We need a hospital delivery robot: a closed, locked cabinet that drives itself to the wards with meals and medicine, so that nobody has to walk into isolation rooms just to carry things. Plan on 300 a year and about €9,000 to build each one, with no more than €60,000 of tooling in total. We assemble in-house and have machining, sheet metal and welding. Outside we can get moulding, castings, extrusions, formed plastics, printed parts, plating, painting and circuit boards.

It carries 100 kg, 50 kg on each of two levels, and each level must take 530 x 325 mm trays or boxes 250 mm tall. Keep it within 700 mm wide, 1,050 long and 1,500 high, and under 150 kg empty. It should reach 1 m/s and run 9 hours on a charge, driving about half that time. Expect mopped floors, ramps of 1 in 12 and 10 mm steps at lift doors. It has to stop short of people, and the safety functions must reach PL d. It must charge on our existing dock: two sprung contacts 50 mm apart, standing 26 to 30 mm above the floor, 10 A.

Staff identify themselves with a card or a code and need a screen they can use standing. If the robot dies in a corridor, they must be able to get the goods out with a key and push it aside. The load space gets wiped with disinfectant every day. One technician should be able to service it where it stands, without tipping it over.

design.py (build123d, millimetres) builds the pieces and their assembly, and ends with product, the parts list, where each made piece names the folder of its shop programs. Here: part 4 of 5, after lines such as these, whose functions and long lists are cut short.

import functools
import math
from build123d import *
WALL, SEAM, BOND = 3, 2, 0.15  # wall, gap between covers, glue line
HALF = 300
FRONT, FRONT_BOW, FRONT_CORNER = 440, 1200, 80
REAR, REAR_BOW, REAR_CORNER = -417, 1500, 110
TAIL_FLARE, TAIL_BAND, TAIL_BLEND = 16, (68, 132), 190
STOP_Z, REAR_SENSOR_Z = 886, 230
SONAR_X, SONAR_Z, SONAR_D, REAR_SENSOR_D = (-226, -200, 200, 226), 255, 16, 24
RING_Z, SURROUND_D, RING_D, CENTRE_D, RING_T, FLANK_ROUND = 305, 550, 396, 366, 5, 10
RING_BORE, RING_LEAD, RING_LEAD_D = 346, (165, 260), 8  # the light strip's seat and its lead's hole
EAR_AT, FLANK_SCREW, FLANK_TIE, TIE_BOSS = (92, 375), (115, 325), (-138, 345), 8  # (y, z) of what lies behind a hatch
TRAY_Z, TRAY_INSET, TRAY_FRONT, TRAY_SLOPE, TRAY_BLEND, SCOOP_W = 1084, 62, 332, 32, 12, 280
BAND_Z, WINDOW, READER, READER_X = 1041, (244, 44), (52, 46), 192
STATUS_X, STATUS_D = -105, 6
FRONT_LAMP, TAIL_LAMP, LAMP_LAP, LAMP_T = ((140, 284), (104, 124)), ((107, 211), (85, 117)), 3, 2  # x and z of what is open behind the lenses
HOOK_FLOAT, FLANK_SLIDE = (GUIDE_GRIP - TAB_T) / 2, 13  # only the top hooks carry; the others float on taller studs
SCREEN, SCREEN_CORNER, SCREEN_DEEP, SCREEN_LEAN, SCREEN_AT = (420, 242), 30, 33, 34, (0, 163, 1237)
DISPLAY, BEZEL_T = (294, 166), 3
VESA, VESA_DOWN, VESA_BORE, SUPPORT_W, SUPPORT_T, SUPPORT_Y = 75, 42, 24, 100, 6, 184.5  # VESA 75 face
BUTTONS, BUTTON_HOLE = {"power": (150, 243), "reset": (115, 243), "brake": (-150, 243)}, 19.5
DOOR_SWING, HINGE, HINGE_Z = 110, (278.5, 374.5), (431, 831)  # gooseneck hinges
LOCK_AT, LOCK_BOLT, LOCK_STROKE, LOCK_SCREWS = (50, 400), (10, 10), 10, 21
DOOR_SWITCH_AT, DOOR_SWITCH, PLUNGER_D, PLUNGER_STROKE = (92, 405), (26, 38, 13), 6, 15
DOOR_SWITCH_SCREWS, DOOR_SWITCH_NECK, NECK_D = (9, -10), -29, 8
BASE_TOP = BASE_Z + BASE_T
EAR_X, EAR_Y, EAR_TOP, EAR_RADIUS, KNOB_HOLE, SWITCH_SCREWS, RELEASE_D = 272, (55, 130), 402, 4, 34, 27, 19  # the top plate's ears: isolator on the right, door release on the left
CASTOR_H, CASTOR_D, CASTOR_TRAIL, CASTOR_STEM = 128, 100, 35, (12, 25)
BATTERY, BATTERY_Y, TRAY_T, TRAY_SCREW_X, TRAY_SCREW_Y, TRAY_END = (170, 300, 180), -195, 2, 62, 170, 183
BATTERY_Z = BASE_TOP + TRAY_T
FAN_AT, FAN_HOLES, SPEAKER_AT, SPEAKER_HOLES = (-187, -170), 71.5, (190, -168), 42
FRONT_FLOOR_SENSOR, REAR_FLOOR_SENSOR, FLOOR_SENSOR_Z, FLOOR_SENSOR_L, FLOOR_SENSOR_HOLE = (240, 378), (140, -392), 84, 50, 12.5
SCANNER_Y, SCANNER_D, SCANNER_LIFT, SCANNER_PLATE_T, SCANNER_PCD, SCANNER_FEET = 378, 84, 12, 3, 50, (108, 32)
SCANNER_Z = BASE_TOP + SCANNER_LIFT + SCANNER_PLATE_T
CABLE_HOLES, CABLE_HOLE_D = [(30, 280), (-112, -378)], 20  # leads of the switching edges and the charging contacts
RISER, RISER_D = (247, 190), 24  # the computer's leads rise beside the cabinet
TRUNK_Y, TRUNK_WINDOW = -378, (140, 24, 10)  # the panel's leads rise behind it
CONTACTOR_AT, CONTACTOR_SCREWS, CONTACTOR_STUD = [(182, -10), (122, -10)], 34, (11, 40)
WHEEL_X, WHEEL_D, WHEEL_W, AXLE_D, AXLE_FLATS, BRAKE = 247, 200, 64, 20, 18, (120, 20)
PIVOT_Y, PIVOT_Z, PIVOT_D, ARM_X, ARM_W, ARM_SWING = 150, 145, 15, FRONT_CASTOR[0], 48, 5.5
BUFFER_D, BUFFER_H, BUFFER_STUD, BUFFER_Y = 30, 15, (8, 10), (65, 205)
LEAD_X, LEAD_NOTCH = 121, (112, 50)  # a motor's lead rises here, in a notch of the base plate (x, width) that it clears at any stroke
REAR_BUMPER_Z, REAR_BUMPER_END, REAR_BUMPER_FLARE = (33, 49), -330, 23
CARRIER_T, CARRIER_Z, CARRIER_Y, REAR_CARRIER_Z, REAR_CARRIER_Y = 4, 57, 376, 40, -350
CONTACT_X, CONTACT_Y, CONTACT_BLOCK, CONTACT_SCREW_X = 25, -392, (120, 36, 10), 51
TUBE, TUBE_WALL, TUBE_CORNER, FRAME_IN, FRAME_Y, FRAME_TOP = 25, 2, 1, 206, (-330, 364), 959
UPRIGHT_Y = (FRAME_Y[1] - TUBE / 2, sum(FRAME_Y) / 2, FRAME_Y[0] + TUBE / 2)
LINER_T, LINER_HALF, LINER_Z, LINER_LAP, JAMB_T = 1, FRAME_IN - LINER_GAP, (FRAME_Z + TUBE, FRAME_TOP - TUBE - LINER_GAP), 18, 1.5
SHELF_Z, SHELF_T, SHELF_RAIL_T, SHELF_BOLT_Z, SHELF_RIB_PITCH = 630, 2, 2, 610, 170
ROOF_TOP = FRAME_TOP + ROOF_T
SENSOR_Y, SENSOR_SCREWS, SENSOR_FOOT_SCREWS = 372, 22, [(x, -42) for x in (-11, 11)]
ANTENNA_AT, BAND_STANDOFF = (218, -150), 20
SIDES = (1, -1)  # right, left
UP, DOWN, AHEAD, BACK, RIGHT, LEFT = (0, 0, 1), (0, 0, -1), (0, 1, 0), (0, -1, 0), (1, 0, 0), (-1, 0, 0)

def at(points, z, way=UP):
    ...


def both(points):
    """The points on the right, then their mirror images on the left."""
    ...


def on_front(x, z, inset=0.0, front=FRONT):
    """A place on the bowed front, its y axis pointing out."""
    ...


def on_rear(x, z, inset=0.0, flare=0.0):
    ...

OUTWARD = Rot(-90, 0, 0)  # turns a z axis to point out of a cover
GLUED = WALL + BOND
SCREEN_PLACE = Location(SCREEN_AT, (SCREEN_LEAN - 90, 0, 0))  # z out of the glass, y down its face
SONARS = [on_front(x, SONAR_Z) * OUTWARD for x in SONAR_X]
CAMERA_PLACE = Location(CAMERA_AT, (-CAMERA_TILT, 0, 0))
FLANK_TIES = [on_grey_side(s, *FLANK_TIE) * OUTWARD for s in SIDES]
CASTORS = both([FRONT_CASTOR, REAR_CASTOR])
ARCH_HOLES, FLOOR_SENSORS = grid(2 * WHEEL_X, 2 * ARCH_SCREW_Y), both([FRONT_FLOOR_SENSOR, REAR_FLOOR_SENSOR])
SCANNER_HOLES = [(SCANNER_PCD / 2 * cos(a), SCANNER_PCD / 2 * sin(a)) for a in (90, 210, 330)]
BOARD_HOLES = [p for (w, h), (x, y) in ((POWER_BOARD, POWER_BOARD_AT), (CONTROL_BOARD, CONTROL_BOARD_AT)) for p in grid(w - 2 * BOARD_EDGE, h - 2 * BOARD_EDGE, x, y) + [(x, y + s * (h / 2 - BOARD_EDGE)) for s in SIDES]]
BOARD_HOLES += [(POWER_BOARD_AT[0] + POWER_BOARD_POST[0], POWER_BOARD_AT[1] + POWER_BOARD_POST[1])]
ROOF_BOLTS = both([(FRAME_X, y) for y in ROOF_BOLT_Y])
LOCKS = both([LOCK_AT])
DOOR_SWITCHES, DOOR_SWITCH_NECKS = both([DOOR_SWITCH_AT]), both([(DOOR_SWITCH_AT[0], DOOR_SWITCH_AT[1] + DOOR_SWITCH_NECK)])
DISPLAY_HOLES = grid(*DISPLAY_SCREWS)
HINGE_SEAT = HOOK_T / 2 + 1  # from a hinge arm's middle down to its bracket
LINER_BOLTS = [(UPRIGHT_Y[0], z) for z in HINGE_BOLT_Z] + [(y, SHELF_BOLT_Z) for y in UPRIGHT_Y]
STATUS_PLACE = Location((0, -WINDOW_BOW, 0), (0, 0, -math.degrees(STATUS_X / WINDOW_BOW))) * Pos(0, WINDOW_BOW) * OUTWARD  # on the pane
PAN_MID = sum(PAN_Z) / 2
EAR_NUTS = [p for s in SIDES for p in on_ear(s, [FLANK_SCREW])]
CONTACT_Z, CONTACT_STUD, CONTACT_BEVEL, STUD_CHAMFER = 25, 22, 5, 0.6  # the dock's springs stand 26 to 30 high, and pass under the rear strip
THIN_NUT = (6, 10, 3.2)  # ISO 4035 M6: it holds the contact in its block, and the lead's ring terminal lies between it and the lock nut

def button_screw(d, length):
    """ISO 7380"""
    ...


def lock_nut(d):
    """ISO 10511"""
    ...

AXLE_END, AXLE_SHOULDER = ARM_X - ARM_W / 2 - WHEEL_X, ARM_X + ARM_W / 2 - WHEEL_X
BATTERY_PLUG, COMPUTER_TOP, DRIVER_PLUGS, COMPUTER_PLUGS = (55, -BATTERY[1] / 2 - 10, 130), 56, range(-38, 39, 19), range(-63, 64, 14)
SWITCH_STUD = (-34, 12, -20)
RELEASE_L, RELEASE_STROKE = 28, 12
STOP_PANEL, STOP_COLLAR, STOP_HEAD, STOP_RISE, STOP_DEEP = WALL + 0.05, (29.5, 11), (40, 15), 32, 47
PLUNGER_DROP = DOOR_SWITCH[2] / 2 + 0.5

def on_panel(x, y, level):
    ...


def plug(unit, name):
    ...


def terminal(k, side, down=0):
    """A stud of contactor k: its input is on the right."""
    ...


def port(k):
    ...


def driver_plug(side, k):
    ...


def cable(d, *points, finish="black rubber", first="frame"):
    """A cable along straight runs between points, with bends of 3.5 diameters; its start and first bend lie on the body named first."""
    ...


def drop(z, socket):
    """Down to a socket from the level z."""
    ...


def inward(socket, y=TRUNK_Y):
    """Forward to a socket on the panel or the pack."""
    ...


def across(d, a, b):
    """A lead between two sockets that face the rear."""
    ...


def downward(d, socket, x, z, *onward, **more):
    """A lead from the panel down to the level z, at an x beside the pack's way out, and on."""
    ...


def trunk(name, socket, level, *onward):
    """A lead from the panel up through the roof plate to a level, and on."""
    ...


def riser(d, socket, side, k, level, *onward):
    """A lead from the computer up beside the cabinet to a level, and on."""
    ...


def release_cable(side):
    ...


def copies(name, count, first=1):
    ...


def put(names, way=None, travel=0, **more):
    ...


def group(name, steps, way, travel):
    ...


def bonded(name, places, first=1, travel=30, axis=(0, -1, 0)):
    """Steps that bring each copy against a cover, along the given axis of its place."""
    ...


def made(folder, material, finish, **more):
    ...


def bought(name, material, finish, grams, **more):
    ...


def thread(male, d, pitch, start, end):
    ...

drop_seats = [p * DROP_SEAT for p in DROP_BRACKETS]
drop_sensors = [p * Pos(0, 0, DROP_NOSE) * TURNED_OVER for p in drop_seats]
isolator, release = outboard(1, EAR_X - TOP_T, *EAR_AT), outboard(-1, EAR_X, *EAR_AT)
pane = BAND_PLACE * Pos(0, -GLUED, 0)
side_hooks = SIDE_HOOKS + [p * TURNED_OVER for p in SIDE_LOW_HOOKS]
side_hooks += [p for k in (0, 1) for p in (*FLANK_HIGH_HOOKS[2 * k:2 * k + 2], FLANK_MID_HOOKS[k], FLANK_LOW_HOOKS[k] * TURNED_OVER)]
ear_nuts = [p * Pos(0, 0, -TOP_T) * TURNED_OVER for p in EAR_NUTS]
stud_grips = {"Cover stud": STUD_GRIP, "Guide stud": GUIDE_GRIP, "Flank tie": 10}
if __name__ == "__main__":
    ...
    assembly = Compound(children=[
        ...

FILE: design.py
        *[p * lock_nut(6) for p in at(both([(CONTACT_X, CONTACT_Y)]), REAR_CARRIER_Z + CARRIER_T + CONTACT_BLOCK[2] + THIN_NUT[2])],  # Contact nut
        *[p * button_screw(4, 20) for p in at(both([(CONTACT_SCREW_X, CONTACT_Y)]), REAR_CARRIER_Z, DOWN)],  # Block screw
        *[p * lock_nut(4) for p in at(both([(CONTACT_SCREW_X, CONTACT_Y)]), REAR_CARRIER_Z + CARRIER_T + CONTACT_BLOCK[2])],  # Block nut
    ])

    WHITE, STEEL, SHEET, STAINLESS, TUBING = "#f2f0ee plastic", "mild steel S235", "aluminium 5052-H32", "stainless steel 304", "aluminium 6063-T6"
    STRONG_STEEL = "structural steel S355"
    MOTOR = "brushless hub servo motor 200 x 64, 24 V, 250 W, 12 N m rated, 36 N m peak, with 1024-line encoder, Hall sensors and spring brake of 16 N m"
    CASTOR = "swivel castor with sealed races, polyurethane wheel 100 x 32, 128 high, stem M12 x 25, 100 kg"
    STOP = "low-profile emergency stop button 22 mm, head 40 across and 32 high, twist release, 3 NC"
    BUTTON, SWITCH = "vandal-proof push button M19, IP67, with face seal, 24 V, 3 A", "battery isolator switch 48 V, 100 A"
    SCANNER, LOCK = "safety laser scanner 24 V, 6 W, PL d, two switched fields, two safety outputs, Ethernet for range data to 20 m", "solenoid bolt lock 24 V, 15 W pulsed, stroke 10, spring return, with guide nose, state switch and eye for a release cable"
    FLOOR, DOCKING = "time-of-flight distance sensor M12 x 1, 24 V, 0.5 W, to 2.5 m, PNP", "ultrasonic and docking sensor M24 x 1.5, 12 to 24 V, RS485"
    DOOR_SENSOR, RELEASE = "door switch 24 V with ejector plunger, spring 8 N, stroke 15", "emergency release lock 19 mm, with pull-out core and two Bowden cables"
    CODE_READER = "QR code reader module, USB, 5 V, 1.5 W"
    SENSOR_THREADS = [thread(False, 3, 0.5, (s * SENSOR_SCREWS / 2, 0, 0), (s * SENSOR_SCREWS / 2, 6, 0)) for s in SIDES]
    NAMES = ("right", "left")
    CORNERS = ("front right", "rear right", "front left", "rear left")
    fascia_tabs, surround_tabs, slot_roof_tabs = copies("Tab", 4), copies("Tab", 2, 5), copies("Tab", 3, 7)

    def castor(k):
        return [f"Castor {part}-{k}" for part in ("plate", "fork", "wheel")]

    def fixed_motor(k):
        return [f"Motor {part}-{k}" for part in ("stator", "winding", "encoder", "brake")]

    def turning_motor(k):
        return [f"Motor {part}-{k}" for part in ("rotor", "magnets", "cover", "outer cover", "seal")] + copies("Motor bearing", 2, 2 * k - 1) + [f"Tyre-{k}"]

    def door_parts(k):
        pairs, fours = ("Door rib", "Guard screw", "Hinge arm", "Hinge foot", "Hinge nut plate", "Hinge bush", "Door stop pin"), ("Hinge arm washer", "Hinge arm screw")
        return [f"{NAMES[k - 1].title()} door-1", f"Door pan-{k}", *(n for name in pairs for n in copies(name, 2, 2 * k - 1)), *(n for name in fours for n in copies(name, 4, 4 * k - 3)), f"Bolt guard-{k}", *["Centre seal-1"] * (k == 1)]

    def drive_steps(k, s):
        return [
            *group(f"{NAMES[k - 1]} arm", [put(f"Suspension arm-{k}"), put(f"Pivot bush-{2 * k - 1}", RIGHT, 30), put(f"Pivot bush-{2 * k}", LEFT, 30)], UP, 150),
            put(f"Pivot pin-{k}", (s, 0, 0), 150), put(f"Pivot clip-{k}", UP, 100), put(castor(2 * k - 1), DOWN, 160),
            put(fixed_motor(k) + turning_motor(k), DOWN, 220), put(f"Axle clamp-{k}", DOWN, 100), put(copies("Clamp screw", 4, 4 * k - 3), DOWN, 130),
        ]

    def hinge_steps(k, s):
        steps = [put(f"Hinge arm-{k}"), put(f"Hinge foot-{k}", (-s, 0, 0), 30), put(f"Hinge bush-{k}", DOWN, 50)]
        return [{"group": f"hinge {k}", "steps": steps}, put(f"@hinge {k}", path=[[s * 6, 0, 0], [0, -80, 0]])]

    def door_steps(k, s):
        return [
            *group(f"{NAMES[k - 1]} door", [
                put(f"Door pan-{k}"), put(copies("Hinge nut plate", 2, 2 * k - 1), path=[[-s * 60, 0, 0], [0, 100, 0]]), put(f"Door rib-{2 * k - 1}", DOWN, 30), put(f"Door rib-{2 * k}", UP, 30),
                put(f"Bolt guard-{k}", UP, 30), put(copies("Guard screw", 2, 2 * k - 1), UP, 30), put(f"{NAMES[k - 1].title()} door-1", AHEAD, 60),
                *[put("Centre seal-1", LEFT, 30)] * (k == 1),
                *hinge_steps(2 * k - 1, s), *hinge_steps(2 * k, s),
                *(put(copies(name, 4, 4 * k - 3), (s, 0, 0), 100) for name in ("Hinge arm washer", "Hinge arm screw")),
            ], AHEAD, 200),
            *(put(copies(name, 2, 2 * k - 1), path=[[0, 0, 30], [s * 60, 0, 0]]) for name in ("Hinge pin", "Door stop pin")),
        ]

    def flank_steps(k, s):
        outside = [f"Light ring-{k}", f"Ring light strip-{k}", *copies("Hatch magnet", 4, 4 * k - 3)]
        steps = [put(f"{NAMES[k - 1].title()} flank-1"), *bonded("Side hook", side_hooks[4 * k:4 * k + 4], 4 * k + 1), *(put(n, (s, 0, 0), 30) for n in outside)]
        return [{"group": f"{NAMES[k - 1]} flank", "steps": steps}, put(f"@{NAMES[k - 1]} flank", path=[[0, -FLANK_SLIDE, 0], [s * 100, 0, 0]]), put(f"Cover screw-{4 + k}", (s, 0, 0), 40)]

    def hatch_steps(k, s):
        return [put(f"Flank tie-{k}", way_of(FLANK_TIES[k - 1]), 40), *group(f"{NAMES[k - 1]} hatch", [put(f"Ring centre-{k}"), put(copies("Hatch magnet", 4, 4 * k + 5), (-s, 0, 0), 20)], (s, 0, 0), 40)]

    def way_of(place):
        return [round(v, 4) for v in Plane(place).z_dir]

    def along_axes(name, places, first=1, travel=30):
        return bonded(name, places, first, travel, (0, 0, 1))

    def drop_steps(k):
        beam = way_of(drop_seats[k - 1])
        steps = [put(f"Drop bracket-{k}"), put(f"Drop sensor-{k}", beam, 60), put(f"Drop sensor nut-{2 * k - 1}", beam, 60), put(f"Drop sensor nut-{2 * k}", [-v for v in beam], 130)]
        return group(f"drop sensor {k}", steps, UP, 130)

    def liner_bolts(name, each):
        return [put(copies(name, each, 1 + k * each), path=[[-s * 80, 0, 0], [0, 760, 0]]) for k, s in enumerate(SIDES)]

    def outside_nuts(name, each):
        return [put(copies(name, each, 1 + k * each), (s, 0, 0), 80) for k, s in enumerate(SIDES)]

    screen_out, camera_out = way_of(SCREEN_PLACE), way_of(CAMERA_PLACE * OUTWARD)
    pack_plug, pack_data = ((s * BATTERY_PLUG[0], BATTERY_Y + BATTERY_PLUG[1], BATTERY_Z + BATTERY_PLUG[2]) for s in SIDES)
    pack_plus, pack_minus = (tuple(Vector(pack_plug) + Vector(s * 8, 0, 0)) for s in SIDES)
    switch_out, switch_in = (tuple((isolator * Pos(SWITCH_STUD[0], s * SWITCH_STUD[1], SWITCH_STUD[2])).position) for s in SIDES)
    stud_y = terminal(0, 1)[1]
    scanner_socket = [(x, SCANNER_Y - SCANNER_D / 2 - 7, SCANNER_Z + 30) for x in (-6, 0, 6)]
    drop_leads = [[tuple((p * Pos(0, 0, FLOOR_SENSOR_L + z)).position) for z in (15, 0)] for p in drop_sensors]
    floor_tops = [(x, y, FLOOR_SENSOR_Z + FLOOR_SENSOR_L) for x, y in FLOOR_SENSORS]
    camera_lead = [tuple((CAMERA_PLACE * Pos(40, y)).position) for y in (-25, 0)]
    status_lead = [tuple((pane * STATUS_PLACE * Pos(0, 0, z)).position) for z in (-45, -20)]
    front_lamp, tail_lamp = on_front(200, 118, GLUED + LAMP_T).position, on_rear(160, 114, GLUED + LAMP_T, TAIL_FLARE).position
    edge_z, (front_hole, rear_hole) = (CARRIER_Z - 2.5, REAR_CARRIER_Z + CARRIER_T + 2.5), CABLE_HOLES
    sonar_backs = [[tuple((p * Pos(0, 0, z)).position) for z in (-20, -42)] for p in SONARS]
    display_lead = [tuple((SCREEN_PLACE * Pos(0, VESA_DOWN, z)).position) for z in (-62, -BEZEL_T - 11)]

    product = {
        "name": "Hospital delivery robot",
        "yearly": 300,
        "pieces": {
            "Rear shell": made("rear_shell", "ABS", "#77787b plastic"),
            "Fascia": made("fascia", "ABS", WHITE),
            "Surround": made("surround", "ABS", WHITE),
            "Slot roof": made("slot_roof", "ABS", WHITE),
            "Right door": made("right_door", "ABS", WHITE),
            "Left door": made("left_door", "ABS", WHITE),
            "Right flank": made("right_flank", "ABS", WHITE),
            "Left flank": made("left_flank", "ABS", WHITE),
            "Light ring": made("light_ring", "acrylic", "#9aa2ff plastic"),
            "Ring centre": made("ring_centre", "acrylic", "#15154a plastic"),
            "Deck": made("deck", "ABS", WHITE),
            "Collar": made("collar", "ABS", WHITE),
            "Band": made("band", "PC", "#17181b plastic"),
            "Camera window": made("camera_window", "acrylic", "#030308 plastic"),
            "Front lens": made("front_lens", "acrylic", "#fbfbff plastic"),
            "Tail lens": made("tail_lens", "acrylic", "#fbfbff plastic"),
            "Tab": made("tab", SHEET, "aluminium"),
            "Rear hook": made("rear_hook", SHEET, "aluminium"),
            "Side hook": made("side_hook", SHEET, "aluminium"),
            "Band tab": made("band_tab", SHEET, "aluminium"),
            "Band bridge": made("band_bridge", SHEET, "aluminium"),
            "Cover bracket": made("cover_bracket", SHEET, "aluminium"),
            "Screen back": made("screen_back", "ABS", WHITE),
            "Screen plate": made("screen_plate", SHEET, "aluminium"),
            "Bezel": made("bezel", "acrylic", "#101214 plastic"),
            "Screen support": made("screen_support", STEEL, "zinc steel"),
            "Pedestal": made("pedestal", "ABS", WHITE),
            "Door pan": made("door_pan", SHEET, "aluminium"),
            "Door rib": made("door_rib", SHEET, "aluminium"),
            "Bolt guard": made("bolt_guard", STAINLESS, "stainless steel"),
            "Hinge arm": made("hinge_arm", STRONG_STEEL, "zinc steel"),
            "Hinge foot": made("hinge_foot", STEEL, "zinc steel"),
            "Hinge nut plate": made("hinge_nut_plate", STEEL, "zinc steel"),
            "Right hinge bracket": made("right_hinge_bracket", STEEL, "zinc steel"),
            "Left hinge bracket": made("left_hinge_bracket", STEEL, "zinc steel"),
            "Base plate": made("base_plate", STEEL, "black paint"),
            "Chassis rib": made("chassis_rib", STEEL, "black paint"),
            "Chassis post": made("chassis_post", "free-cutting steel 11SMnPb30", "zinc steel"),
            "Slot post": made("slot_post", "aluminium 6061-T6", "aluminium"),
            "Deck post": made("deck_post", "aluminium 6061-T6", "aluminium"),
            "Front deck post": made("front_deck_post", "aluminium 6061-T6", "aluminium"),
            "Top plate": made("top_plate", SHEET, "aluminium"),
            "Battery tray": made("battery_tray", STEEL, "black paint"),
            "Battery strap": made("battery_strap", STEEL, "black paint"),
            "Board tray": made("board_tray", SHEET, "aluminium"),
            "Power board": made("power_board", "FR4", "green"),
            "Control board": made("control_board", "FR4", "green"),
            "Scanner plate": made("scanner_plate", SHEET, "aluminium"),
            "Suspension arm": made("suspension_arm", "aluminium 6061-T6", "aluminium"),
            "Axle clamp": made("axle_clamp", STRONG_STEEL, "zinc steel"),
            "Pivot fork": made("pivot_fork", STRONG_STEEL, "zinc steel"),
            "Pivot pin": made("pivot_pin", "steel C45", "blackened steel"),
            "Castor seat": made("castor_seat", STEEL, "zinc steel"),
            "Wheel arch": made("wheel_arch", SHEET, "aluminium"),
            "Front carrier": made("front_carrier", STRONG_STEEL, "black paint"),
            "Rear carrier": made("rear_carrier", SHEET, "black paint"),
            "Contact block": made("contact_block", "acetal (POM)", "black plastic"),
            "Charging contact": made("charging_contact", "copper", "nickel"),
            "Floor rail": made("floor_rail", TUBING, "aluminium"),
            "Roof rail": made("roof_rail", TUBING, "aluminium"),
            "Cross rail": made("cross_rail", TUBING, "aluminium"),
            "Upright": made("upright", TUBING, "aluminium"),
            "Rear upright": made("rear_upright", TUBING, "aluminium"),
            "Door upright": made("door_upright", TUBING, "aluminium"),
            "Frame foot": made("frame_foot", TUBING, "aluminium"),
            "Liner floor": made("liner_floor", STAINLESS, "stainless steel"),
            "Liner roof": made("liner_roof", STAINLESS, "stainless steel"),
            "Liner back": made("liner_back", STAINLESS, "stainless steel"),
            "Jamb": made("jamb", STAINLESS, "stainless steel"),
            "Door gasket": made("door_gasket", "foam", "grey"),
            "Centre seal": made("centre_seal", "foam", "grey"),
            "Shelf rail": made("shelf_rail", STAINLESS, "stainless steel"),
            "Shelf": made("shelf", STAINLESS, "stainless steel"),
            "Shelf rib": made("shelf_rib", STAINLESS, "stainless steel"),
            "End stop": made("end_stop", STAINLESS, "stainless steel"),
            "Roof plate": made("roof_plate", SHEET, "aluminium"),
            "Sensor bracket": made("sensor_bracket", SHEET, "aluminium"),
            "Camera bracket": made("camera_bracket", SHEET, "aluminium"),
            "Drop bracket": made("drop_bracket", SHEET, "aluminium"),
            "Motor stator": bought(MOTOR, "steel", "steel", 3200),
            "Motor winding": bought(MOTOR, "copper", "copper", 1100),
            "Motor encoder": bought(MOTOR, "FR4", "green plastic", 30),
            "Motor brake": bought(MOTOR, "steel", "blackened steel", 1350),
            "Motor rotor": bought(MOTOR, "steel", "black paint", 1930),
            "Motor magnets": bought(MOTOR, "neodymium", "nickel", 630),
            "Motor cover": bought(MOTOR, "aluminium", "black paint", 230),
            "Motor outer cover": bought(MOTOR, "aluminium", "black paint", 235),
            "Motor bearing": bought(MOTOR, "steel", "steel", 69),
            "Motor seal": bought(MOTOR, "rubber NBR", "black rubber", 4),
            "Tyre": bought(MOTOR, "polyurethane", "dark grey rubber", 395),
            "Castor plate": bought(CASTOR, "zinc steel", "zinc steel", 100, threads=[thread(True, CASTOR_STEM[0], 1.75, (0, 0, 0), (0, 0, CASTOR_STEM[1]))]),
            "Castor fork": bought(CASTOR, "zinc steel", "zinc steel", 270),
            "Castor wheel": bought(CASTOR, "polyurethane", "grey", 240),
            "Seat spacer": bought("plain spacer 12 x 6.4 x 20, steel", "steel", "zinc steel", 13),
            "Buffer": bought("rubber stop buffer 30 x 15 with stud M8 x 10", "rubber", "black rubber", 26, threads=[thread(True, BUFFER_STUD[0], 1.25, (0, 0, 0), (0, 0, -BUFFER_STUD[1]))]),
            "Pivot bush": bought("polymer flange bearing 15 / 17 x 17", "acetal", "grey plastic", 1.6),
            "Hinge bush": bought("polymer flange bearing 8 / 10 x 10", "acetal", "grey plastic", 0.6),
            **{f"{name} grommet": bought(f"long rubber grommet for a {hole} hole", "rubber EPDM", "black rubber", hole / 6) for name, hole in (("Base", CABLE_HOLE_D), ("Riser", RISER_D), ("Roof", RISER_D), ("Screen", VESA_BORE))},
            "Trunk grommet": bought("rubber cable entry plate, slit for eleven leads", "rubber EPDM", "black rubber", 35),
            "Battery pad": bought("self-adhesive sponge strip 36 x 6, cut to length", "foam", "black rubber", 9),
            "Tube spacer": bought("plain spacer 8 x 5.3 x 23, aluminium", "aluminium", "aluminium", 1.7),
            "Liner shim": bought("slotted shim 18 x 18 for M5, 3 to 5 thick as the gap measures, aluminium", "aluminium", "aluminium", 2.8),
            "Hinge washer": bought("large washer 5.3 x 15 x 1.2, stainless", STAINLESS, "stainless steel", 1.5),
            "Deck washer": bought("sealing washer 4 x 10 x 2, stainless with bonded EPDM", STAINLESS, "stainless steel", 0.6),
            "Rivet nut": bought("blind rivet nut M4, flat head, sheet 0.5-3, steel", "zinc steel", "zinc steel", 1.4, threads=[thread(False, 4, 0.7, (0, 0, -5.5), (0, 0, -10))]),
            "Bonded nut": bought("bonding fastener with collar nut M4, base 24, stainless", STAINLESS, "stainless steel", 7, threads=[thread(False, 4, 0.7, (0, 0, 0), (0, 0, -7))]),
            "Slot plug": bought("rubber blanking plug for a 5 hole", "rubber EPDM", "grey rubber", 0.2),
            "Fan filter": bought("dust filter for an 80 fan, nylon mesh in a frame of flexible magnet", "ferrite magnet", "black plastic", 12),
            "Door stop pin": bought("dowel ISO 8734, hardened, 5 m6 x 16", "hardened steel", "steel", 2.5),
            "Hinge pin": bought("socket shoulder bolt ISO 7379, 8 f9 x 12 with thread M6, 12.9", "steel", "blackened steel", 12, threads=[thread(True, 6, 1, (0, 0, -2 * HINGE_SEAT), (0, 0, -2 * HINGE_SEAT - 11))]),
            **{name: bought(f"socket shoulder bolt 5 x {grip} with thread M4", "steel", "blackened steel", 2.5 + grip / 6, threads=[thread(True, 4, 0.7, (0, 0, -grip), (0, 0, -grip - 6))]) for name, grip in stud_grips.items()},
            **{name: bought(f"hexagon spacer M4 x {height} with stud M4 x 6, zinc-plated steel", "steel", "zinc steel", height / 3, threads=[thread(True, 4, 0.7, (0, 0, 0), (0, 0, -6)), thread(False, 4, 0.7, (0, 0, height), (0, 0, height - 8))])
               for name, height in (("Band standoff", BAND_STANDOFF), ("Flank standoff", BAND_STANDOFF), ("Scanner standoff", SCANNER_LIFT))},
            "Front strip": bought("safety switching edge, EPDM profile 26 x 16, 8k2 end resistor, trips at 30 N, made to length", "rubber EPDM", "black rubber", 330),
            "Rear strip": bought("safety switching edge, EPDM profile 16 x 16, 8k2 end resistor, trips at 30 N, made to length", "rubber EPDM", "black rubber", 160),
            "Battery": bought("LiFePO4 battery pack 25.6 V, 60 Ah, with protection board, thermistor, charge gauge on RS485 and 80 A fuse", "steel", "#24508c paint", 14000),
            "Servo driver": bought("brushless servo driver 24 V, 15 A, 30 A peak, CAN, with safe torque off, encoder output, brake output and a release input that passes to it", "aluminium", "black paint", 320),
            "Contactor": bought("DC contactor 48 V, 80 A, coil 24 V, 3 W, with mirror contact", "pa6", "black plastic", 190),
            "Safety controller": bought("programmable two-channel safety controller 24 V, 3 W, PL d, with inputs for 8k2 edges, speed monitor for two drives, monitored reset, eight outputs and one NC relay contact", "PC", "yellow plastic", 240),
            "Computer": bought("fanless navigation computer 12 V, 30 W, with Wi-Fi, 4G and inertial unit", "aluminium", "dark grey paint", 1400),
            "Main switch": bought(SWITCH, "pa6", "black plastic", 130, threads=[thread(False, 5, 0.8, (s * SWITCH_SCREWS, 0, 0), (s * SWITCH_SCREWS, 0, -8)) for s in SIDES]),
            "Main switch knob": bought(SWITCH, "pa6", "red plastic", 15),
            "Release lock": bought(RELEASE, "zinc", "chrome", 36, threads=[thread(True, RELEASE_D, 1, (0, 0, 0), (0, 0, -RELEASE_L))]),
            "Release core": bought(RELEASE, "brass", "chrome", 28),
            "Release nut": bought(RELEASE, "brass", "nickel", 5, threads=[thread(False, RELEASE_D, 1, (0, 0, 0), (0, 0, 4))]),
            "Fan": bought("ball-bearing fan 80 x 25, 24 V, 2 W", "PBT", "black plastic", 80),
            "Speaker": bought("voice loudspeaker 52 square, 8 ohm, 5 W", "steel", "black paint", 110),
            "Scanner": bought(SCANNER, "aluminium", "black paint", 610, threads=[thread(False, 4, 0.7, (x, y, 0), (x, y, 8)) for x, y in SCANNER_HOLES]),
            "Scanner hood": bought(SCANNER, "PC", "#5a0a10 plastic", 90),
            "Sonar": bought("ultrasonic sensor 16 mm, 12 to 24 V, RS485, with rubber grommet", "rubber", "#e4e2e0 plastic", 9),
            "Rear sensor": bought(DOCKING, "ABS", "black plastic", 20, threads=[thread(True, REAR_SENSOR_D, 1.5, (0, 0, 0), (0, 0, -25))]),
            "Rear sensor nut": bought(DOCKING, "pa6", "black plastic", 2, threads=[thread(False, REAR_SENSOR_D, 1.5, (0, 0, 0), (0, 0, 4))]),
            **{f"{name} sensor": bought(FLOOR, "brass", "nickel", 30, threads=[thread(True, 12, 1, (0, 0, 0), (0, 0, FLOOR_SENSOR_L))]) for name in ("Floor", "Drop")},
            **{f"{name} sensor nut": bought(FLOOR, "brass", "nickel", 4, threads=[thread(False, 12, 1, (0, 0, 0), (0, 0, 4))]) for name in ("Floor", "Drop")},
            "Stop button": bought(STOP, "pa6", "#7c1c22 plastic", 14, threads=[thread(True, 22, 1.5, (0, 0, -13), (0, 0, -0.5))]),
            "Stop button head": bought(STOP, "pa6", "#9c1c22 plastic", 14),
            "Stop button nut": bought(STOP, "pa6", "grey plastic", 4, threads=[thread(False, 22, 1.5, (0, 0, -8), (0, 0, -2))]),
            "Stop button contacts": bought(STOP, "pa6", "grey plastic", 28),
            **{f"{name} button": bought(f"{BUTTON}, {action}", STAINLESS, "stainless steel", 25, threads=[thread(True, 19, 1, (0, 0, 0), (0, 0, -16))])
               for name, action in (("Power", "momentary"), ("Reset", "momentary, blue ring"), ("Brake", "momentary, two poles, yellow ring"))},
            "Button nut": bought("panel nut M19 x 1", "brass", "nickel", 4, threads=[thread(False, 19, 1, (0, 0, 0), (0, 0, 3))]),
            "Lock": bought(LOCK, "zinc steel", "zinc steel", 200),
            "Lock bolt": bought(LOCK, "steel", "steel", 30),
            "Door switch": bought(DOOR_SENSOR, "pa6", "black plastic", 20, threads=[thread(False, 3, 0.5, (x, y, 0), (x, y, -8)) for x, y in both([DOOR_SWITCH_SCREWS])]),
            "Door switch plunger": bought(DOOR_SENSOR, "acetal", "white plastic", 1.3),
            "Status lamp": bought("indicator LED 6 mm, 24 V, 0.3 W, white", "PC", "white plastic", 2),
            "Depth camera": bought("stereo depth camera, USB 3, 5 V, 3 W", "aluminium", "dark grey paint", 120, threads=SENSOR_THREADS),
            "Card reader": bought("RFID card reader module, USB, 5 V, 1 W", "ABS", "#34373b plastic", 60, threads=SENSOR_THREADS),
            "Code reader": bought(CODE_READER, "ABS", "#b9b7bb plastic", 70, threads=SENSOR_THREADS),
            "Code reader lens": bought(CODE_READER, "glass", "#2a1618 plastic", 0.6),
            "Display": bought("touch display 13.3 inch, USB-C, 8 W", "glass", "#3c4070 plastic", 650, threads=[thread(False, 4, 0.7, (x, y, WALL - SCREEN_DEEP), (x, y, WALL - SCREEN_DEEP + 10)) for x, y in DISPLAY_HOLES]),
            "Antenna": bought("Wi-Fi and 4G antenna with adhesive base", "ABS", "black plastic", 30),
            "Ring light strip": bought("LED strip 24 V, 5 W, blue, 4 x 4, shining from its side, potted", "polyurethane", "#4050ff plastic", 22),
            "Front light strip": bought("flexible LED panel 24 V, 2 W, white, 26 wide, stuck on by the rim of its lit face", "PVC", "white plastic", 10),
            "Tail light strip": bought("flexible LED panel 24 V, 2 W, white, 38 wide, stuck on by the rim of its lit face", "PVC", "white plastic", 10),
            # Every screw that goes into a tapped hole has a nylon locking patch, which its name leaves out
            **{name: {"bought": size} for name, size in {
                "Castor screw": "ISO4762 M6x35", "Fork screw": "ISO4762 M6x12", "Clamp screw": "ISO4762 M8x30", "Arch screw": "ISO4762 M4x8", "Driver screw": "ISO4762 M4x8",
                "Tray screw": "ISO4762 M6x10", "Bay screw": "ISO4762 M4x8", "Board screw": "ISO4762 M3x8", "Switch screw": "ISO4762 M5x10", "Support screw": "ISO4762 M5x12", "Fan screw": "ISO4762 M4x30",
                "Scanner screw": "ISO4762 M4x8", "Sunk screw": "ISO10642 M8x20", "Chassis screw": "ISO4762 M8x20", "Post screw": "ISO4762 M4x12", "Slot screw": "ISO4762 M4x16", "Cabinet screw": "ISO4762 M8x45",
                "Hinge arm screw": "ISO4762 M5x16", "Hinge arm washer": "ISO7089 M5", "Roof screw": "ISO4762 M5x30", "Head screw": "ISO4762 M4x8", "Sensor screw": "ISO4762 M3x6", "Low tab screw": "ISO4762 M4x8",
                "High tab screw": "ISO4762 M4x8", "Panel screw": "ISO4762 M4x16", "Door switch screw": "ISO4762 M3x10", "Bumper screw": "ISO4762 M6x10",
                "Rail bolt": "ISO7380 M5x40", "Hinge bolt": "ISO7380 M5x45", "Deck screw": "ISO7380 M4x16", "Screen screw": "ISO7380 M4x16", "Display screw": "ISO7380 M4x10", "Block screw": "ISO7380 M4x20",
                "Guard screw": "ISO7380 M4x8", "Cover screw": "ISO7380 M4x10",
                "Castor nut": "ISO10511 M12", "Rail nut": "ISO10511 M5", "Hinge nut": "ISO10511 M5", "Strap nut": "ISO10511 M5", "Contact nut": "ISO10511 M6", "Block nut": "ISO10511 M4", "Panel nut": "ISO10511 M4",
                "Contact thin nut": "ISO4035 M6", "Pivot clip": "DIN6799 12", "Fork dowel": "ISO2338 5x12", "Clinch nut": "CLINCH M4", "Board standoff": "STANDOFF M3x8", "Panel stud": "STUD M4x12", "Strap stud": "STUD M5x12", "Hatch magnet": "MAGNET 15x2.5",
            }.items()},
        },
        "bodies": {
            "frame": ["Base plate-1"],
            **{f"{name} arm": [f"Suspension arm-{k}", f"Axle clamp-{k}", *copies("Pivot bush", 2, 2 * k - 1), *copies("Clamp screw", 4, 4 * k - 3), *fixed_motor(k), f"Castor plate-{2 * k - 1}"] for k, name in enumerate(NAMES, 1)},
            **{f"{name} wheel": turning_motor(k) for k, name in enumerate(NAMES, 1)},
            **{f"{name} castor": [f"Castor fork-{k}"] for k, name in enumerate(CORNERS, 1)},
            **{f"{name} roller": [f"Castor wheel-{k}"] for k, name in enumerate(CORNERS, 1)},
            **{f"{name} door": door_parts(k) for k, name in enumerate(NAMES, 1)},
            **{f"{name} bolt": [f"Lock bolt-{k}"] for k, name in enumerate(NAMES, 1)},
            **{f"{name} plunger": [f"Door switch plunger-{k}"] for k, name in enumerate(NAMES, 1)},
            "release core": ["Release core-1"],
            "stop head": ["Stop button head-1"],
            "switch knob": ["Main switch knob-1"],
        },
        "joins": [
            *([n, "Base plate-1", "weld"] for n in copies("Chassis rib", 2)),  # stitched MIG fillets, none beside the motor leads' notches
            *([n, f"Floor rail-{k}", "weld"] for k in (1, 2) for n in [*copies("Cross rail", 5), *copies("Frame foot", 3, 3 * k - 2), f"Door upright-{k}", f"Upright-{k}", f"Rear upright-{k}"]),  # TIG, dressed flush underneath; the frame is drilled afterwards, in one jig
            *([n, f"Roof rail-{k}", "weld"] for k in (1, 2) for n in [*copies("Cross rail", 3, 6), f"Door upright-{k}", f"Upright-{k}", f"Rear upright-{k}"]),
            ["Liner floor-1", "Liner roof-1", "weld"],  # TIG, ground smooth
            *([a, b, "weld"] for a in ("Liner back-1", "Jamb-1") for b in ("Liner floor-1", "Liner roof-1")),
            *([n, "Shelf-1", "weld"] for n in copies("Shelf rib", 3)),  # spot welds
            *([n, level, "weld"] for level, first in (("Liner floor-1", 1), ("Shelf-1", 3)) for n in copies("End stop", 2, first)),  # spot welds; a bead of sealant round each foot keeps dirt out
            *([f"Hinge foot-{k}", f"Hinge arm-{k}", "weld"] for k in range(1, 5)),  # MIG fillets of 4, above and below
            *(["Shelf-1", n, "rests"] for n in copies("Shelf rail", 2)),
            ["Door gasket-1", "Jamb-1", "glue"], ["Centre seal-1", "Door pan-1", "glue"], ["Battery pad-1", "Battery strap-1", "glue"],
            *([n, f"Suspension arm-{k}", "press"] for k in (1, 2) for n in copies("Pivot bush", 2, 2 * k - 1)),
            *([f"{part}-{k}", f"Hinge arm-{k}", "press"] for k in range(1, 5) for part in ("Hinge bush", "Door stop pin")),
            *([n, "Base plate-1", "press"] for n in copies("Base grommet", 2) + copies("Fork dowel", 4)), ["Fan filter-1", "Base plate-1", "magnet"],
            ["Screen grommet-1", "Screen support-1", "press"], *([n, "Roof plate-1", "press"] for n in copies("Roof grommet", 2) + ["Trunk grommet-1"]),
            *([n, "Board tray-1", "press"] for n in copies("Board standoff", len(BOARD_HOLES)) + copies("Panel stud", 6)),
            *([n, "Battery tray-1", "press"] for n in copies("Strap stud", 2)),
            *([n, "Top plate-1", "press"] for n in copies("Clinch nut", 4) + copies("Riser grommet", 2)),
            *([f"Clinch nut-{4 + k}", f"Cover bracket-{k}", "press"] for k in range(1, 5)),
            *([n, f"Rear upright-{k}", "crimp"] for k in (1, 2) for n in copies("Rivet nut", 2, 2 * k - 1)),
            *([n, "Surround-1", "press"] for n in copies("Sonar", 4)),
            *([n, "Fascia-1", "press"] for n in copies("Slot plug", 2)),
            *([n, f"Door pan-{k}", "glue"] for k in (1, 2) for n in [f"{NAMES[k - 1].title()} door-1", *copies("Door rib", 2, 2 * k - 1), *copies("Hinge nut plate", 2, 2 * k - 1)]),  # toughened acrylic, here and on all tabs
            *([n, "Fascia-1", "glue"] for n in fascia_tabs + ["Front lens-1"] + copies("Front light strip", 2)),
            *([n, "Rear shell-1", "glue"] for n in copies("Rear hook", 4) + copies("Side hook", 4) + copies("Bonded nut", 2) + copies("Tail light strip", 2) + ["Tail lens-1"]),
            *([n, "Surround-1", "glue"] for n in surround_tabs + slot_roof_tabs),
            *([n, "Slot roof-1", "glue"] for n in slot_roof_tabs),
            *([n, f"{NAMES[k - 1].title()} flank-1", "glue"] for k in (1, 2) for n in copies("Side hook", 4, 4 * k + 1) + copies("Hatch magnet", 4, 4 * k - 3) + [f"Light ring-{k}", f"Ring light strip-{k}"]),
            *([n, f"Ring centre-{k}", "glue"] for k in (1, 2) for n in copies("Hatch magnet", 4, 4 * k + 5)),
            *([f"Hatch magnet-{k}", f"Hatch magnet-{k + 8}", "magnet"] for k in range(1, 9)),
            *([n, "Band-1", "glue"] for n in copies("Band tab", 2) + ["Band bridge-1", "Camera window-1"]),
            *([n, "Roof plate-1", "glue"] for n in copies("Antenna", 2)),
            ["Display-1", "Bezel-1", "glue"], ["Status lamp-1", "Camera window-1", "glue"],
            ["Front strip-1", "Front carrier-1", "glue"], ["Rear strip-1", "Rear carrier-1", "glue"],
        ],
        "joints": [
            # Each rocker stands where the floor bears its wheel and its castor
            *({"name": f"{name} suspension", "type": "hinge", "on": "frame", "moves": f"{name} arm", "at": [s * ARM_X, PIVOT_Y, PIVOT_Z], "axis": LEFT, "range": [-ARM_SWING, ARM_SWING], "holds_by": "load"} for name, s in zip(NAMES, SIDES)),
            *({"name": f"{name} wheel", "type": "hinge", "on": f"{name} arm", "moves": f"{name} wheel", "at": [s * WHEEL_X, 0, WHEEL_D / 2], "axis": LEFT} for name, s in zip(NAMES, SIDES)),
            *({"name": f"{name} swivel", "type": "hinge", "on": f"{NAMES[x < 0]} arm" if y > 0 else "frame", "moves": f"{name} castor", "at": [x, y, CASTOR_H], "axis": UP} for name, (x, y) in zip(CORNERS, CASTORS)),
            *({"name": f"{name} roller", "type": "hinge", "on": f"{name} castor", "moves": f"{name} roller", "at": [x, y - CASTOR_TRAIL, CASTOR_D / 2], "axis": LEFT} for name, (x, y) in zip(CORNERS, CASTORS)),
            *({"name": f"{name} lock", "type": "slide", "on": "frame", "moves": f"{name} bolt", "at": [x, y, ROOF_TOP], "axis": UP, "range": [0, LOCK_STROKE]} for name, (x, y) in zip(NAMES, LOCKS)),
            *({"name": f"{name} door", "type": "hinge", "on": "frame", "moves": f"{name} door", "at": [s * HINGE[0], HINGE[1], PAN_MID], "axis": [0, 0, -s], "range": [0, DOOR_SWING], "after": {f"{name} lock": LOCK_STROKE}, "holds_by": [f"Lock bolt-{k}", f"Door rib-{2 * k}"]} for k, (name, s) in enumerate(zip(NAMES, SIDES), 1)),
            *({"name": f"{name} door switch", "type": "slide", "on": "frame", "moves": f"{name} plunger", "at": [x, y, FRAME_TOP - PLUNGER_DROP], "axis": AHEAD, "range": [0, PLUNGER_STROKE]} for name, (x, y) in zip(NAMES, DOOR_SWITCHES)),
            {"name": "door release", "type": "slide", "on": "frame", "moves": "release core", "at": [-EAR_X, *EAR_AT], "axis": LEFT, "range": [0, RELEASE_STROKE]},
            {"name": "stop button", "type": "slide", "on": "frame", "moves": "stop head", "at": [0, REAR - STOP_RISE, STOP_Z], "axis": AHEAD, "range": [0, 5]},
            {"name": "main switch", "type": "hinge", "on": "frame", "moves": "switch knob", "at": [EAR_X, *EAR_AT], "axis": RIGHT, "range": [0, 90], "holds_by": ["Main switch-1", "Main switch knob-1"]},
        ],
        "stops": [
            *({"joint": f"{name} suspension", "at": e * ARM_SWING, "between": [f"Suspension arm-{k}", f"Buffer-{2 * k - (e < 0)}"]} for k, name in enumerate(NAMES, 1) for e in SIDES),
            *({"joint": f"{name} door", "at": 0, "between": [f"Door pan-{k}", "Door gasket-1"]} for k, name in enumerate(NAMES, 1)),
            *({"joint": f"{name} door", "at": DOOR_SWING, "between": [f"Door stop pin-{2 * k}", f"{name.title()} hinge bracket-2"]} for k, name in enumerate(NAMES, 1)),
        ],
        "followers": [{"joint": f"{name} door switch", "between": [f"Door switch plunger-{k}", f"Bolt guard-{k}"], "toward": 1} for k, name in enumerate(NAMES, 1)],
        # With 100 kg aboard a wheel needs 2 N m on the level, 8 to speed up at 0.5 m/s2, and 12 on a ramp of 5 degrees.
        # From rest at a step of 10 it needs 29 to lift the front castors, then 21 to climb itself; that takes a dry floor (friction 0.7). A wet step is taken rolling, at 0.3 m/s.
        # On a mopped floor (friction 0.3) the two tyres brake with 230 N, against the 200 N that pull it down that ramp; the two brakes hold 320 N.
        "drives": [
            *({"joint": f"{name} wheel", "by": [f"Motor stator-{k}", f"Motor rotor-{k}"], "rated": 12, "peak": 36, "speed": 690, "brake": True} for k, name in enumerate(NAMES, 1)),
            *({"joint": f"{name} lock", "by": [f"Lock-{k}", f"Lock bolt-{k}"], "rated": 10, "peak": 15, "speed": 100} for k, name in enumerate(NAMES, 1)),
        ],
        "rolls": {"along": AHEAD, "wheels": [*([f"{name} wheel", f"Tyre-{k}"] for k, name in enumerate(NAMES, 1)), *([f"{name} roller", f"Castor wheel-{k}"] for k, name in enumerate(CORNERS, 1))]},
        "tools": [{"on": "Liner floor-1", "at": [0, UPRIGHT_Y[1], LINER_Z[0] + LINER_T], "payload_kg": 50}, {"on": "Shelf-1", "at": [0, UPRIGHT_Y[1], SHELF_Z + SHELF_T], "payload_kg": 50}],
        "carries": [{"on": ["Liner floor-1"], "newtons": 490}, {"on": ["Shelf-1"], "newtons": 490}],
        # Rails
        #   Pack, 25.6 V, 80 A fuse inside -> plug -> main switch -> power board. The dock charges it at 10 A through the two contacts, a 15 A fuse and a blocking diode, also when the robot is off.
        #   Drive rail, 25.6 V, 30 A, 60 A peak: out through two contactors in series and back to the power board -> a 30 A fuse for each servo driver.
        #     Without this rail the motors are dead and their spring brakes shut.
        #   Precharge, 25.6 V, 2.6 A falling: a slow 0.75 A fuse -> two relays in series, one to each safety channel -> 10 ohms, 7 W -> drive rail. They close for half a second, before the contactors do.
        #   Brake release, 25.6 V, 1.5 A: a 3 A fuse -> the stop button's third contact -> the safety controller's relay -> brake button -> each driver's release input.
        #     The brakes fall when the brake button is let go or the stop button pressed. The relay opens at over 0.5 m/s, and when an edge or a floor sensor trips anew.
        #     It rests shut, so that a robot that is off can be pushed aside, on the tenth of the charge at which it shuts down.
        #   Logic rail, 25.6 V, 5 A: a 7.5 A fuse and a transistor, which the power button turns on and the control board holds on -> both converters.
        #   12 V, 5 A -> computer, which feeds display, camera, readers and speaker by their cables: 48 W in all.
        #   24 V, 2.5 A, regulated -> scanner and control board, which makes its own 3.3 V and feeds sonars, lights, fan and safety controller with its sensors: 41 W, and 15 W for one lock at a time.
        # Loads and inputs
        #   Each hub motor, with its encoder, Hall sensors and brake: one lead through the axle to its servo driver; CAN from the control board.
        #   Safety controller: two contacts of the stop button, the scanner's two outputs, both switching edges, door switches, the four floor sensors, a speed over its limit, the brake button's
        #     second pole and the control board's enable each switch off both drivers' torque and open contactors and precharge relays. These close again only on the reset button,
        #     and only if all their mirror contacts had opened. After a stop at a door, or when the scanner's field has cleared, the enable does so.
        #   Speed limits, watched by the safety controller on each driver's encoder output, which it powers itself. The distances are for 100 kg aboard on a mopped floor, with 0.2 s until the brakes bite:
        #     1.2 m/s (stops in 0.85 m) with the scanner's long field of 1.1 m, and only while both drop sensors see the floor, 1.6 m ahead of the castors;
        #     else 0.3 m/s (stops in 0.1 m) with its short field of 0.3 m, and the front floor sensors 0.11 m ahead of the castors; backward 0.1 m/s, on the rear edge and rear floor sensors.
        #   Locks, lights and fan: switched outputs of the control board. Lock state, power button and dock voltage: its inputs. Sonars, pack and safety controller: its RS485 bus.
        #   Scanner's data, speaker and antennas: computer. The Bowden cables from the release lock to both bolts are listed as cables
        # Plugs, ring terminals and the slack that lets a cover be set aside aren't drawn; a lead of several cores is one cable
        "cables": [
            cable(6, *inward(pack_plus)[::-1], (pack_plus[0], TRUNK_Y, 335), (200, TRUNK_Y, 345), (switch_in[0], -345, switch_in[2]), switch_in, finish="red rubber"),
            cable(6, switch_out, (switch_out[0], -350, switch_out[2]), (200, TRUNK_Y, 410), *inward(plug("power", "battery")), finish="red rubber"),
            across(6, pack_minus, plug("power", "battery")), across(3, pack_data, plug("control", "pack")),
            cable(6, *inward(plug("power", "contactors"), stud_y)[::-1], terminal(0, 1, 50), terminal(0, 1), finish="red rubber"),
            cable(6, terminal(0, -1), terminal(1, 1), finish="red rubber"),
            cable(6, terminal(1, -1), *inward(plug("power", "contactors"), stud_y), finish="red rubber"),
            across(4, plug("safety", "precharge"), plug("power", "precharge")), across(3, plug("safety", "brake relay"), plug("power", "brake relay")),
            *(across(3, plug("safety", f"{name} contactor"), on_panel(x, y + 18, TRAY_T + 30)) for name, (x, y) in zip(("first", "second"), CONTACTOR_AT)),
            across(4, plug("power", "control"), plug("control", "supply")), across(4, plug("control", "safety"), plug("safety", "supply")),
            *(cable(4, (x, REAR + STOP_DEEP, STOP_Z), (x, -350, STOP_Z), (x, -350, 740), (x, TRUNK_Y, 670), *inward(socket), finish="yellow rubber") for x, socket in ((5, plug("safety", "stop")), (-5, plug("power", "brake stop")))),
            across(3, (0, REAR + 25, REAR_SENSOR_Z), plug("control", "rear sonar")),
            *(downward(d, plug(unit, f"{name} {use}"), s * 125, z, *drop(z, driver_plug(s, k)))
              for name, s in zip(NAMES, SIDES) for k, (d, unit, use, z) in enumerate(((7, "power", "drive", 226), (4, "control", "drive", 234), (3, "power", "brake", 240), (4, "safety", "drive", 245)))),
            *(cable(7, (s * (WHEEL_X + AXLE_END + 6), 0, WHEEL_D / 2), (s * LEAD_X, 0, WHEEL_D / 2), (s * LEAD_X, 0, 232), *drop(232, driver_plug(s, 4)), first=f"{name} arm") for name, s in zip(NAMES, SIDES)),
            downward(5, plug("power", "computer"), -100, 266, (-100, 40, 266), *drop(266, port(3))),
            downward(4, plug("control", "link"), 100, 266, (100, 40, 266), *drop(266, port(4))),
            downward(3, plug("power", "scanner"), -100, 205, (-100, 210, 205), *drop(205, scanner_socket[0])),
            cable(5, *drop(195, port(2))[::-1], *drop(195, scanner_socket[1])),
            downward(4, plug("safety", "scanner"), 100, 205, (100, 210, 205), *drop(205, scanner_socket[2])),
            cable(3, *drop(250, port(5))[::-1], (150, 40, 250), *drop(250, (*SPEAKER_AT, BASE_TOP + 32))),
            downward(3, plug("control", "fan"), -135, 215, *drop(215, (FAN_AT[0], FAN_AT[1] - 39, BASE_TOP + 25))),
            downward(3, plug("safety", "front edge"), 100, 215, (100, 60, 215), (*front_hole, 215), (*front_hole, edge_z[0]), (front_hole[0], FRONT + 2, edge_z[0])),
            downward(3, plug("safety", "rear edge"), rear_hole[0] - 4.5, edge_z[1], (rear_hole[0] - 4.5, REAR - REAR_BUMPER_FLARE + 4.5, edge_z[1])),
            *(downward(4, plug("power", "charger"), rear_hole[0] + 2 + 2 * s, 80, *drop(80, (s * CONTACT_X, CONTACT_Y, REAR_CARRIER_Z + CARRIER_T + CONTACT_STUD)), finish=colour) for s, colour in zip(SIDES, ("red rubber", "black rubber"))),
            *(downward(3, plug("safety", f"front {name} floor"), s * 118, 252, (s * 118, 150, 252), (top[0], 230, 252), (top[0], 230, 148), *drop(148, top)) for name, s, top in zip(NAMES, SIDES, floor_tops[::2])),

            *(downward(3, plug("safety", f"rear {name} floor"), s * 146, 200, *drop(160, top)) for name, s, top in zip(NAMES, SIDES, floor_tops[1::2])),
            *(downward(3, plug("control", f"{name} ring"), s * 130, 280, (s * 130, RING_LEAD[0], 280), (s * 220, *RING_LEAD), (s * (HALF - RING_T), *RING_LEAD)) for name, s in zip(NAMES, SIDES)),
            *(downward(3, plug("control", f"{name} lamp"), s * 140, 246, (s * 230, -200, 246), (s * 230, 215, 246), (s * 230, 215, 142), *drop(142, (s * front_lamp.X, front_lamp.Y - 24, front_lamp.Z)), (s * front_lamp.X, front_lamp.Y, front_lamp.Z))
              for name, s in zip(NAMES, SIDES)),
            *(downward(3, plug("control", f"{name} lamp"), s * tail_lamp.X, tail_lamp.Z, (s * tail_lamp.X, tail_lamp.Y, tail_lamp.Z)) for name, s in zip(NAMES, SIDES)),
            *(downward(3, plug("control", f"{name} sonar"), s * 112, 288, (s * 112, 210, 288), (s * 245, 345, 288), (s * 245, 377, SONAR_Z + 14), sonar_backs[k][1], sonar_backs[k][0]) for name, s, k in zip(NAMES, SIDES, (3, 0))),
            *(cable(3, sonar_backs[a][0], sonar_backs[a][1], sonar_backs[b][1], sonar_backs[b][0]) for a, b in ((0, 1), (3, 2))),
            riser(5, port(6), 1, 3, 992, (0, display_lead[0][1], 992), *display_lead),
            riser(4, port(7), 1, 2, 1000, (110, 205, 1000), (60, 290, 1020), *camera_lead),
            *(riser(4, port(k), s, way, 1014, (s * 215, 290, 1014), (s * READER_X, 335, 1030), (s * READER_X, 352, BAND_Z + 16), (s * READER_X, SENSOR_Y, BAND_Z + 16)) for s, k, way in ((1, 8, 0), (-1, 1, 2))),
            *(riser(3, port(k), s, way, 985, (s * ANTENNA_AT[0], -60, 985), (s * ANTENNA_AT[0], -110, ROOF_TOP + 4), (s * ANTENNA_AT[0], ANTENNA_AT[1] + 15, ROOF_TOP + 4)) for s, k, way in ((1, 9, 1), (-1, 0, 3))),
            *(release_cable(s) for s in SIDES),
            *(trunk(f"{name} lock", plug("control", f"{name} lock"), 984, (s * 66, 260, 984), (s * LOCK_AT[0], 330, 990), (s * LOCK_AT[0], LOCK_AT[1] - 13, 990)) for name, s in zip(NAMES, SIDES)),
            *(trunk(f"{name} door", plug("safety", f"{name} door"), 978, (s * 125, 290, 978), *drop(978, (x, y, ROOF_TOP + 1))) for name, s, (x, y) in zip(NAMES, SIDES, DOOR_SWITCH_NECKS)),
            *(trunk(f"{name} drop", plug("safety", f"{name} drop"), 1034, (lead[0][0], 335, 1034), *lead) for name, lead in zip(NAMES, drop_leads)),
            trunk("status", plug("control", "status"), 1020, (STATUS_X, 300, 1020), *status_lead),
            *(trunk(name, plug(*socket), 1026, *drop(1026, (*BUTTONS[name.split()[0]], TRAY_Z - 32)))
              for name, socket in (("power", ("control", "button")), ("reset", ("safety", "reset")), ("brake", ("power", "brake")), ("brake sense", ("safety", "brake sense")))),
        ],
        # The rear shell draws off backward after its two screws and the flanks' ties; behind it lie the fuses, the panel and the pack on its sled.
        "order": [
            put("Base plate-1"), put(copies("Chassis rib", 2), UP, 100),
            put(copies("Buffer", 4) + copies("Base grommet", 2) + copies("Fork dowel", 4) + copies("Seat spacer", 6) + copies("Cover stud", 2, 9), UP, 100), put(copies("Guide stud", 6), DOWN, 40),
            put(copies("Pivot fork", 2) + copies("Castor seat", 2), UP, 100), put(copies("Fork screw", 8) + copies("Castor screw", 6), UP, 100),
            put(castor(2), DOWN, 160), put(castor(4), DOWN, 160), put(copies("Castor nut", 2), UP, 100),
            put("Servo driver-1", UP, 100), put("Servo driver-2", UP, 100), put(copies("Driver screw", 2), RIGHT, 200), put(copies("Driver screw", 2, 3), LEFT, 200),
            *drive_steps(1, 1), *drive_steps(2, -1), put(copies("Wheel arch", 2), UP, 150), put(copies("Arch screw", 4), UP, 150),
            put(copies("Scanner standoff", 4), UP, 60),
            *group("scanner", [put("Scanner plate-1"), put(["Scanner-1", "Scanner hood-1"], UP, 30), put(copies("Scanner screw", 3), DOWN, 30)], UP, 60), put(copies("Scanner screw", 4, 4), UP, 150),
            put(copies("Floor sensor", 4), UP, 100), put(copies("Floor sensor nut", 4), UP, 100), put(copies("Floor sensor nut", 4, 5), DOWN, 100),
            put(["Computer-1", "Fan-1", "Speaker-1"], UP, 200), put(copies("Bay screw", 4) + copies("Fan screw", 4) + copies("Board screw", 4, len(BOARD_HOLES) + 1), UP, 200), put("Fan filter-1", DOWN, 100),
            put(copies("Chassis post", 8) + copies("Slot post", 2), UP, 200), put(copies("Sunk screw", 8) + copies("Slot screw", 2), DOWN, 120),
            *group("top plate", [
                put("Top plate-1"), put(copies("Clinch nut", 2) + copies("Riser grommet", 2), UP, 120), *along_axes("Clinch nut", ear_nuts, 3), put(copies("Guide stud", 2, 7), UP, 120), *along_axes("Flank standoff", EAR_NUTS),
                put(["Main switch-1", "Main switch knob-1"], path=[[-50, 0, 0], [0, 0, 80]]), put(copies("Switch screw", 2), RIGHT, 40),
                put(["Release lock-1", "Release core-1"], LEFT, 50), put("Release nut-1", path=[[50, 0, 0], [0, 0, 80]]),
            ], UP, 50),
            put(copies("Chassis screw", 2), UP, 120),
            {"group": "liner", "steps": [put("Liner floor-1"), put(copies("End stop", 2), UP, 30), put("Liner roof-1", path=[[-40, 0, 40], [0, 0, 650]]), put("Liner back-1", BACK, 30), put("Jamb-1", AHEAD, 30)]},
            {"group": "shelf", "steps": [put("Shelf-1"), put(copies("Shelf rib", 3), DOWN, 40), put(copies("End stop", 2, 3), UP, 30)]},
            *group("cabinet", [
                put("Floor rail-1"), put(copies("Cross rail", 5), LEFT, 30), put("Floor rail-2", LEFT, 30), put(copies("Frame foot", 6), UP, 40),
                put(copies("Door upright", 2) + copies("Upright", 2) + copies("Rear upright", 2), UP, 30), put(copies("Roof rail", 2), UP, 30), put(copies("Cross rail", 3, 6), UP, 40),
                *(put(copies("Tube spacer", len(LINER_BOLTS), 1 + k * len(LINER_BOLTS)), (-s, 0, 0), 40) for k, s in enumerate(SIDES)), put(copies("Tube spacer", len(ROOF_BOLTS), 1 + 2 * len(LINER_BOLTS)), UP, 40),
                put(copies("Rivet nut", 4), BACK, 30), put("@liner", AHEAD, 720), put(copies("Shelf rail", 2), AHEAD, 720), *liner_bolts("Rail bolt", 3),
                put(copies("Right hinge bracket", 2), RIGHT, 60), put(copies("Left hinge bracket", 2), LEFT, 60), *liner_bolts("Hinge washer", 4), *liner_bolts("Hinge bolt", 4),
                *(put(copies("Liner shim", len(LINER_BOLTS), 1 + k * len(LINER_BOLTS)), path=[[0, -40, 0], [s * 100, 0, 0]]) for k, s in enumerate(SIDES)), *outside_nuts("Rail nut", 3), *outside_nuts("Hinge nut", 4),
                put("@shelf", path=[[0, 0, 30], [0, 720, 0]]), put("Door gasket-1", AHEAD, 30),
            ], UP, 120),
            put(copies("Cabinet screw", 6), UP, 700),
            *group("panel", [
                put("Board tray-1"), put(copies("Board standoff", len(BOARD_HOLES)) + copies("Panel stud", 6), AHEAD, 20), put(["Power board-1", "Control board-1", "Safety controller-1", *copies("Contactor", 2)], BACK, 50),
                put(copies("Board screw", len(BOARD_HOLES)) + copies("Panel nut", 6), BACK, 50),
            ], BACK, 100),
            put(copies("Panel screw", 4), BACK, 100),
            *door_steps(1, 1), *door_steps(2, -1),
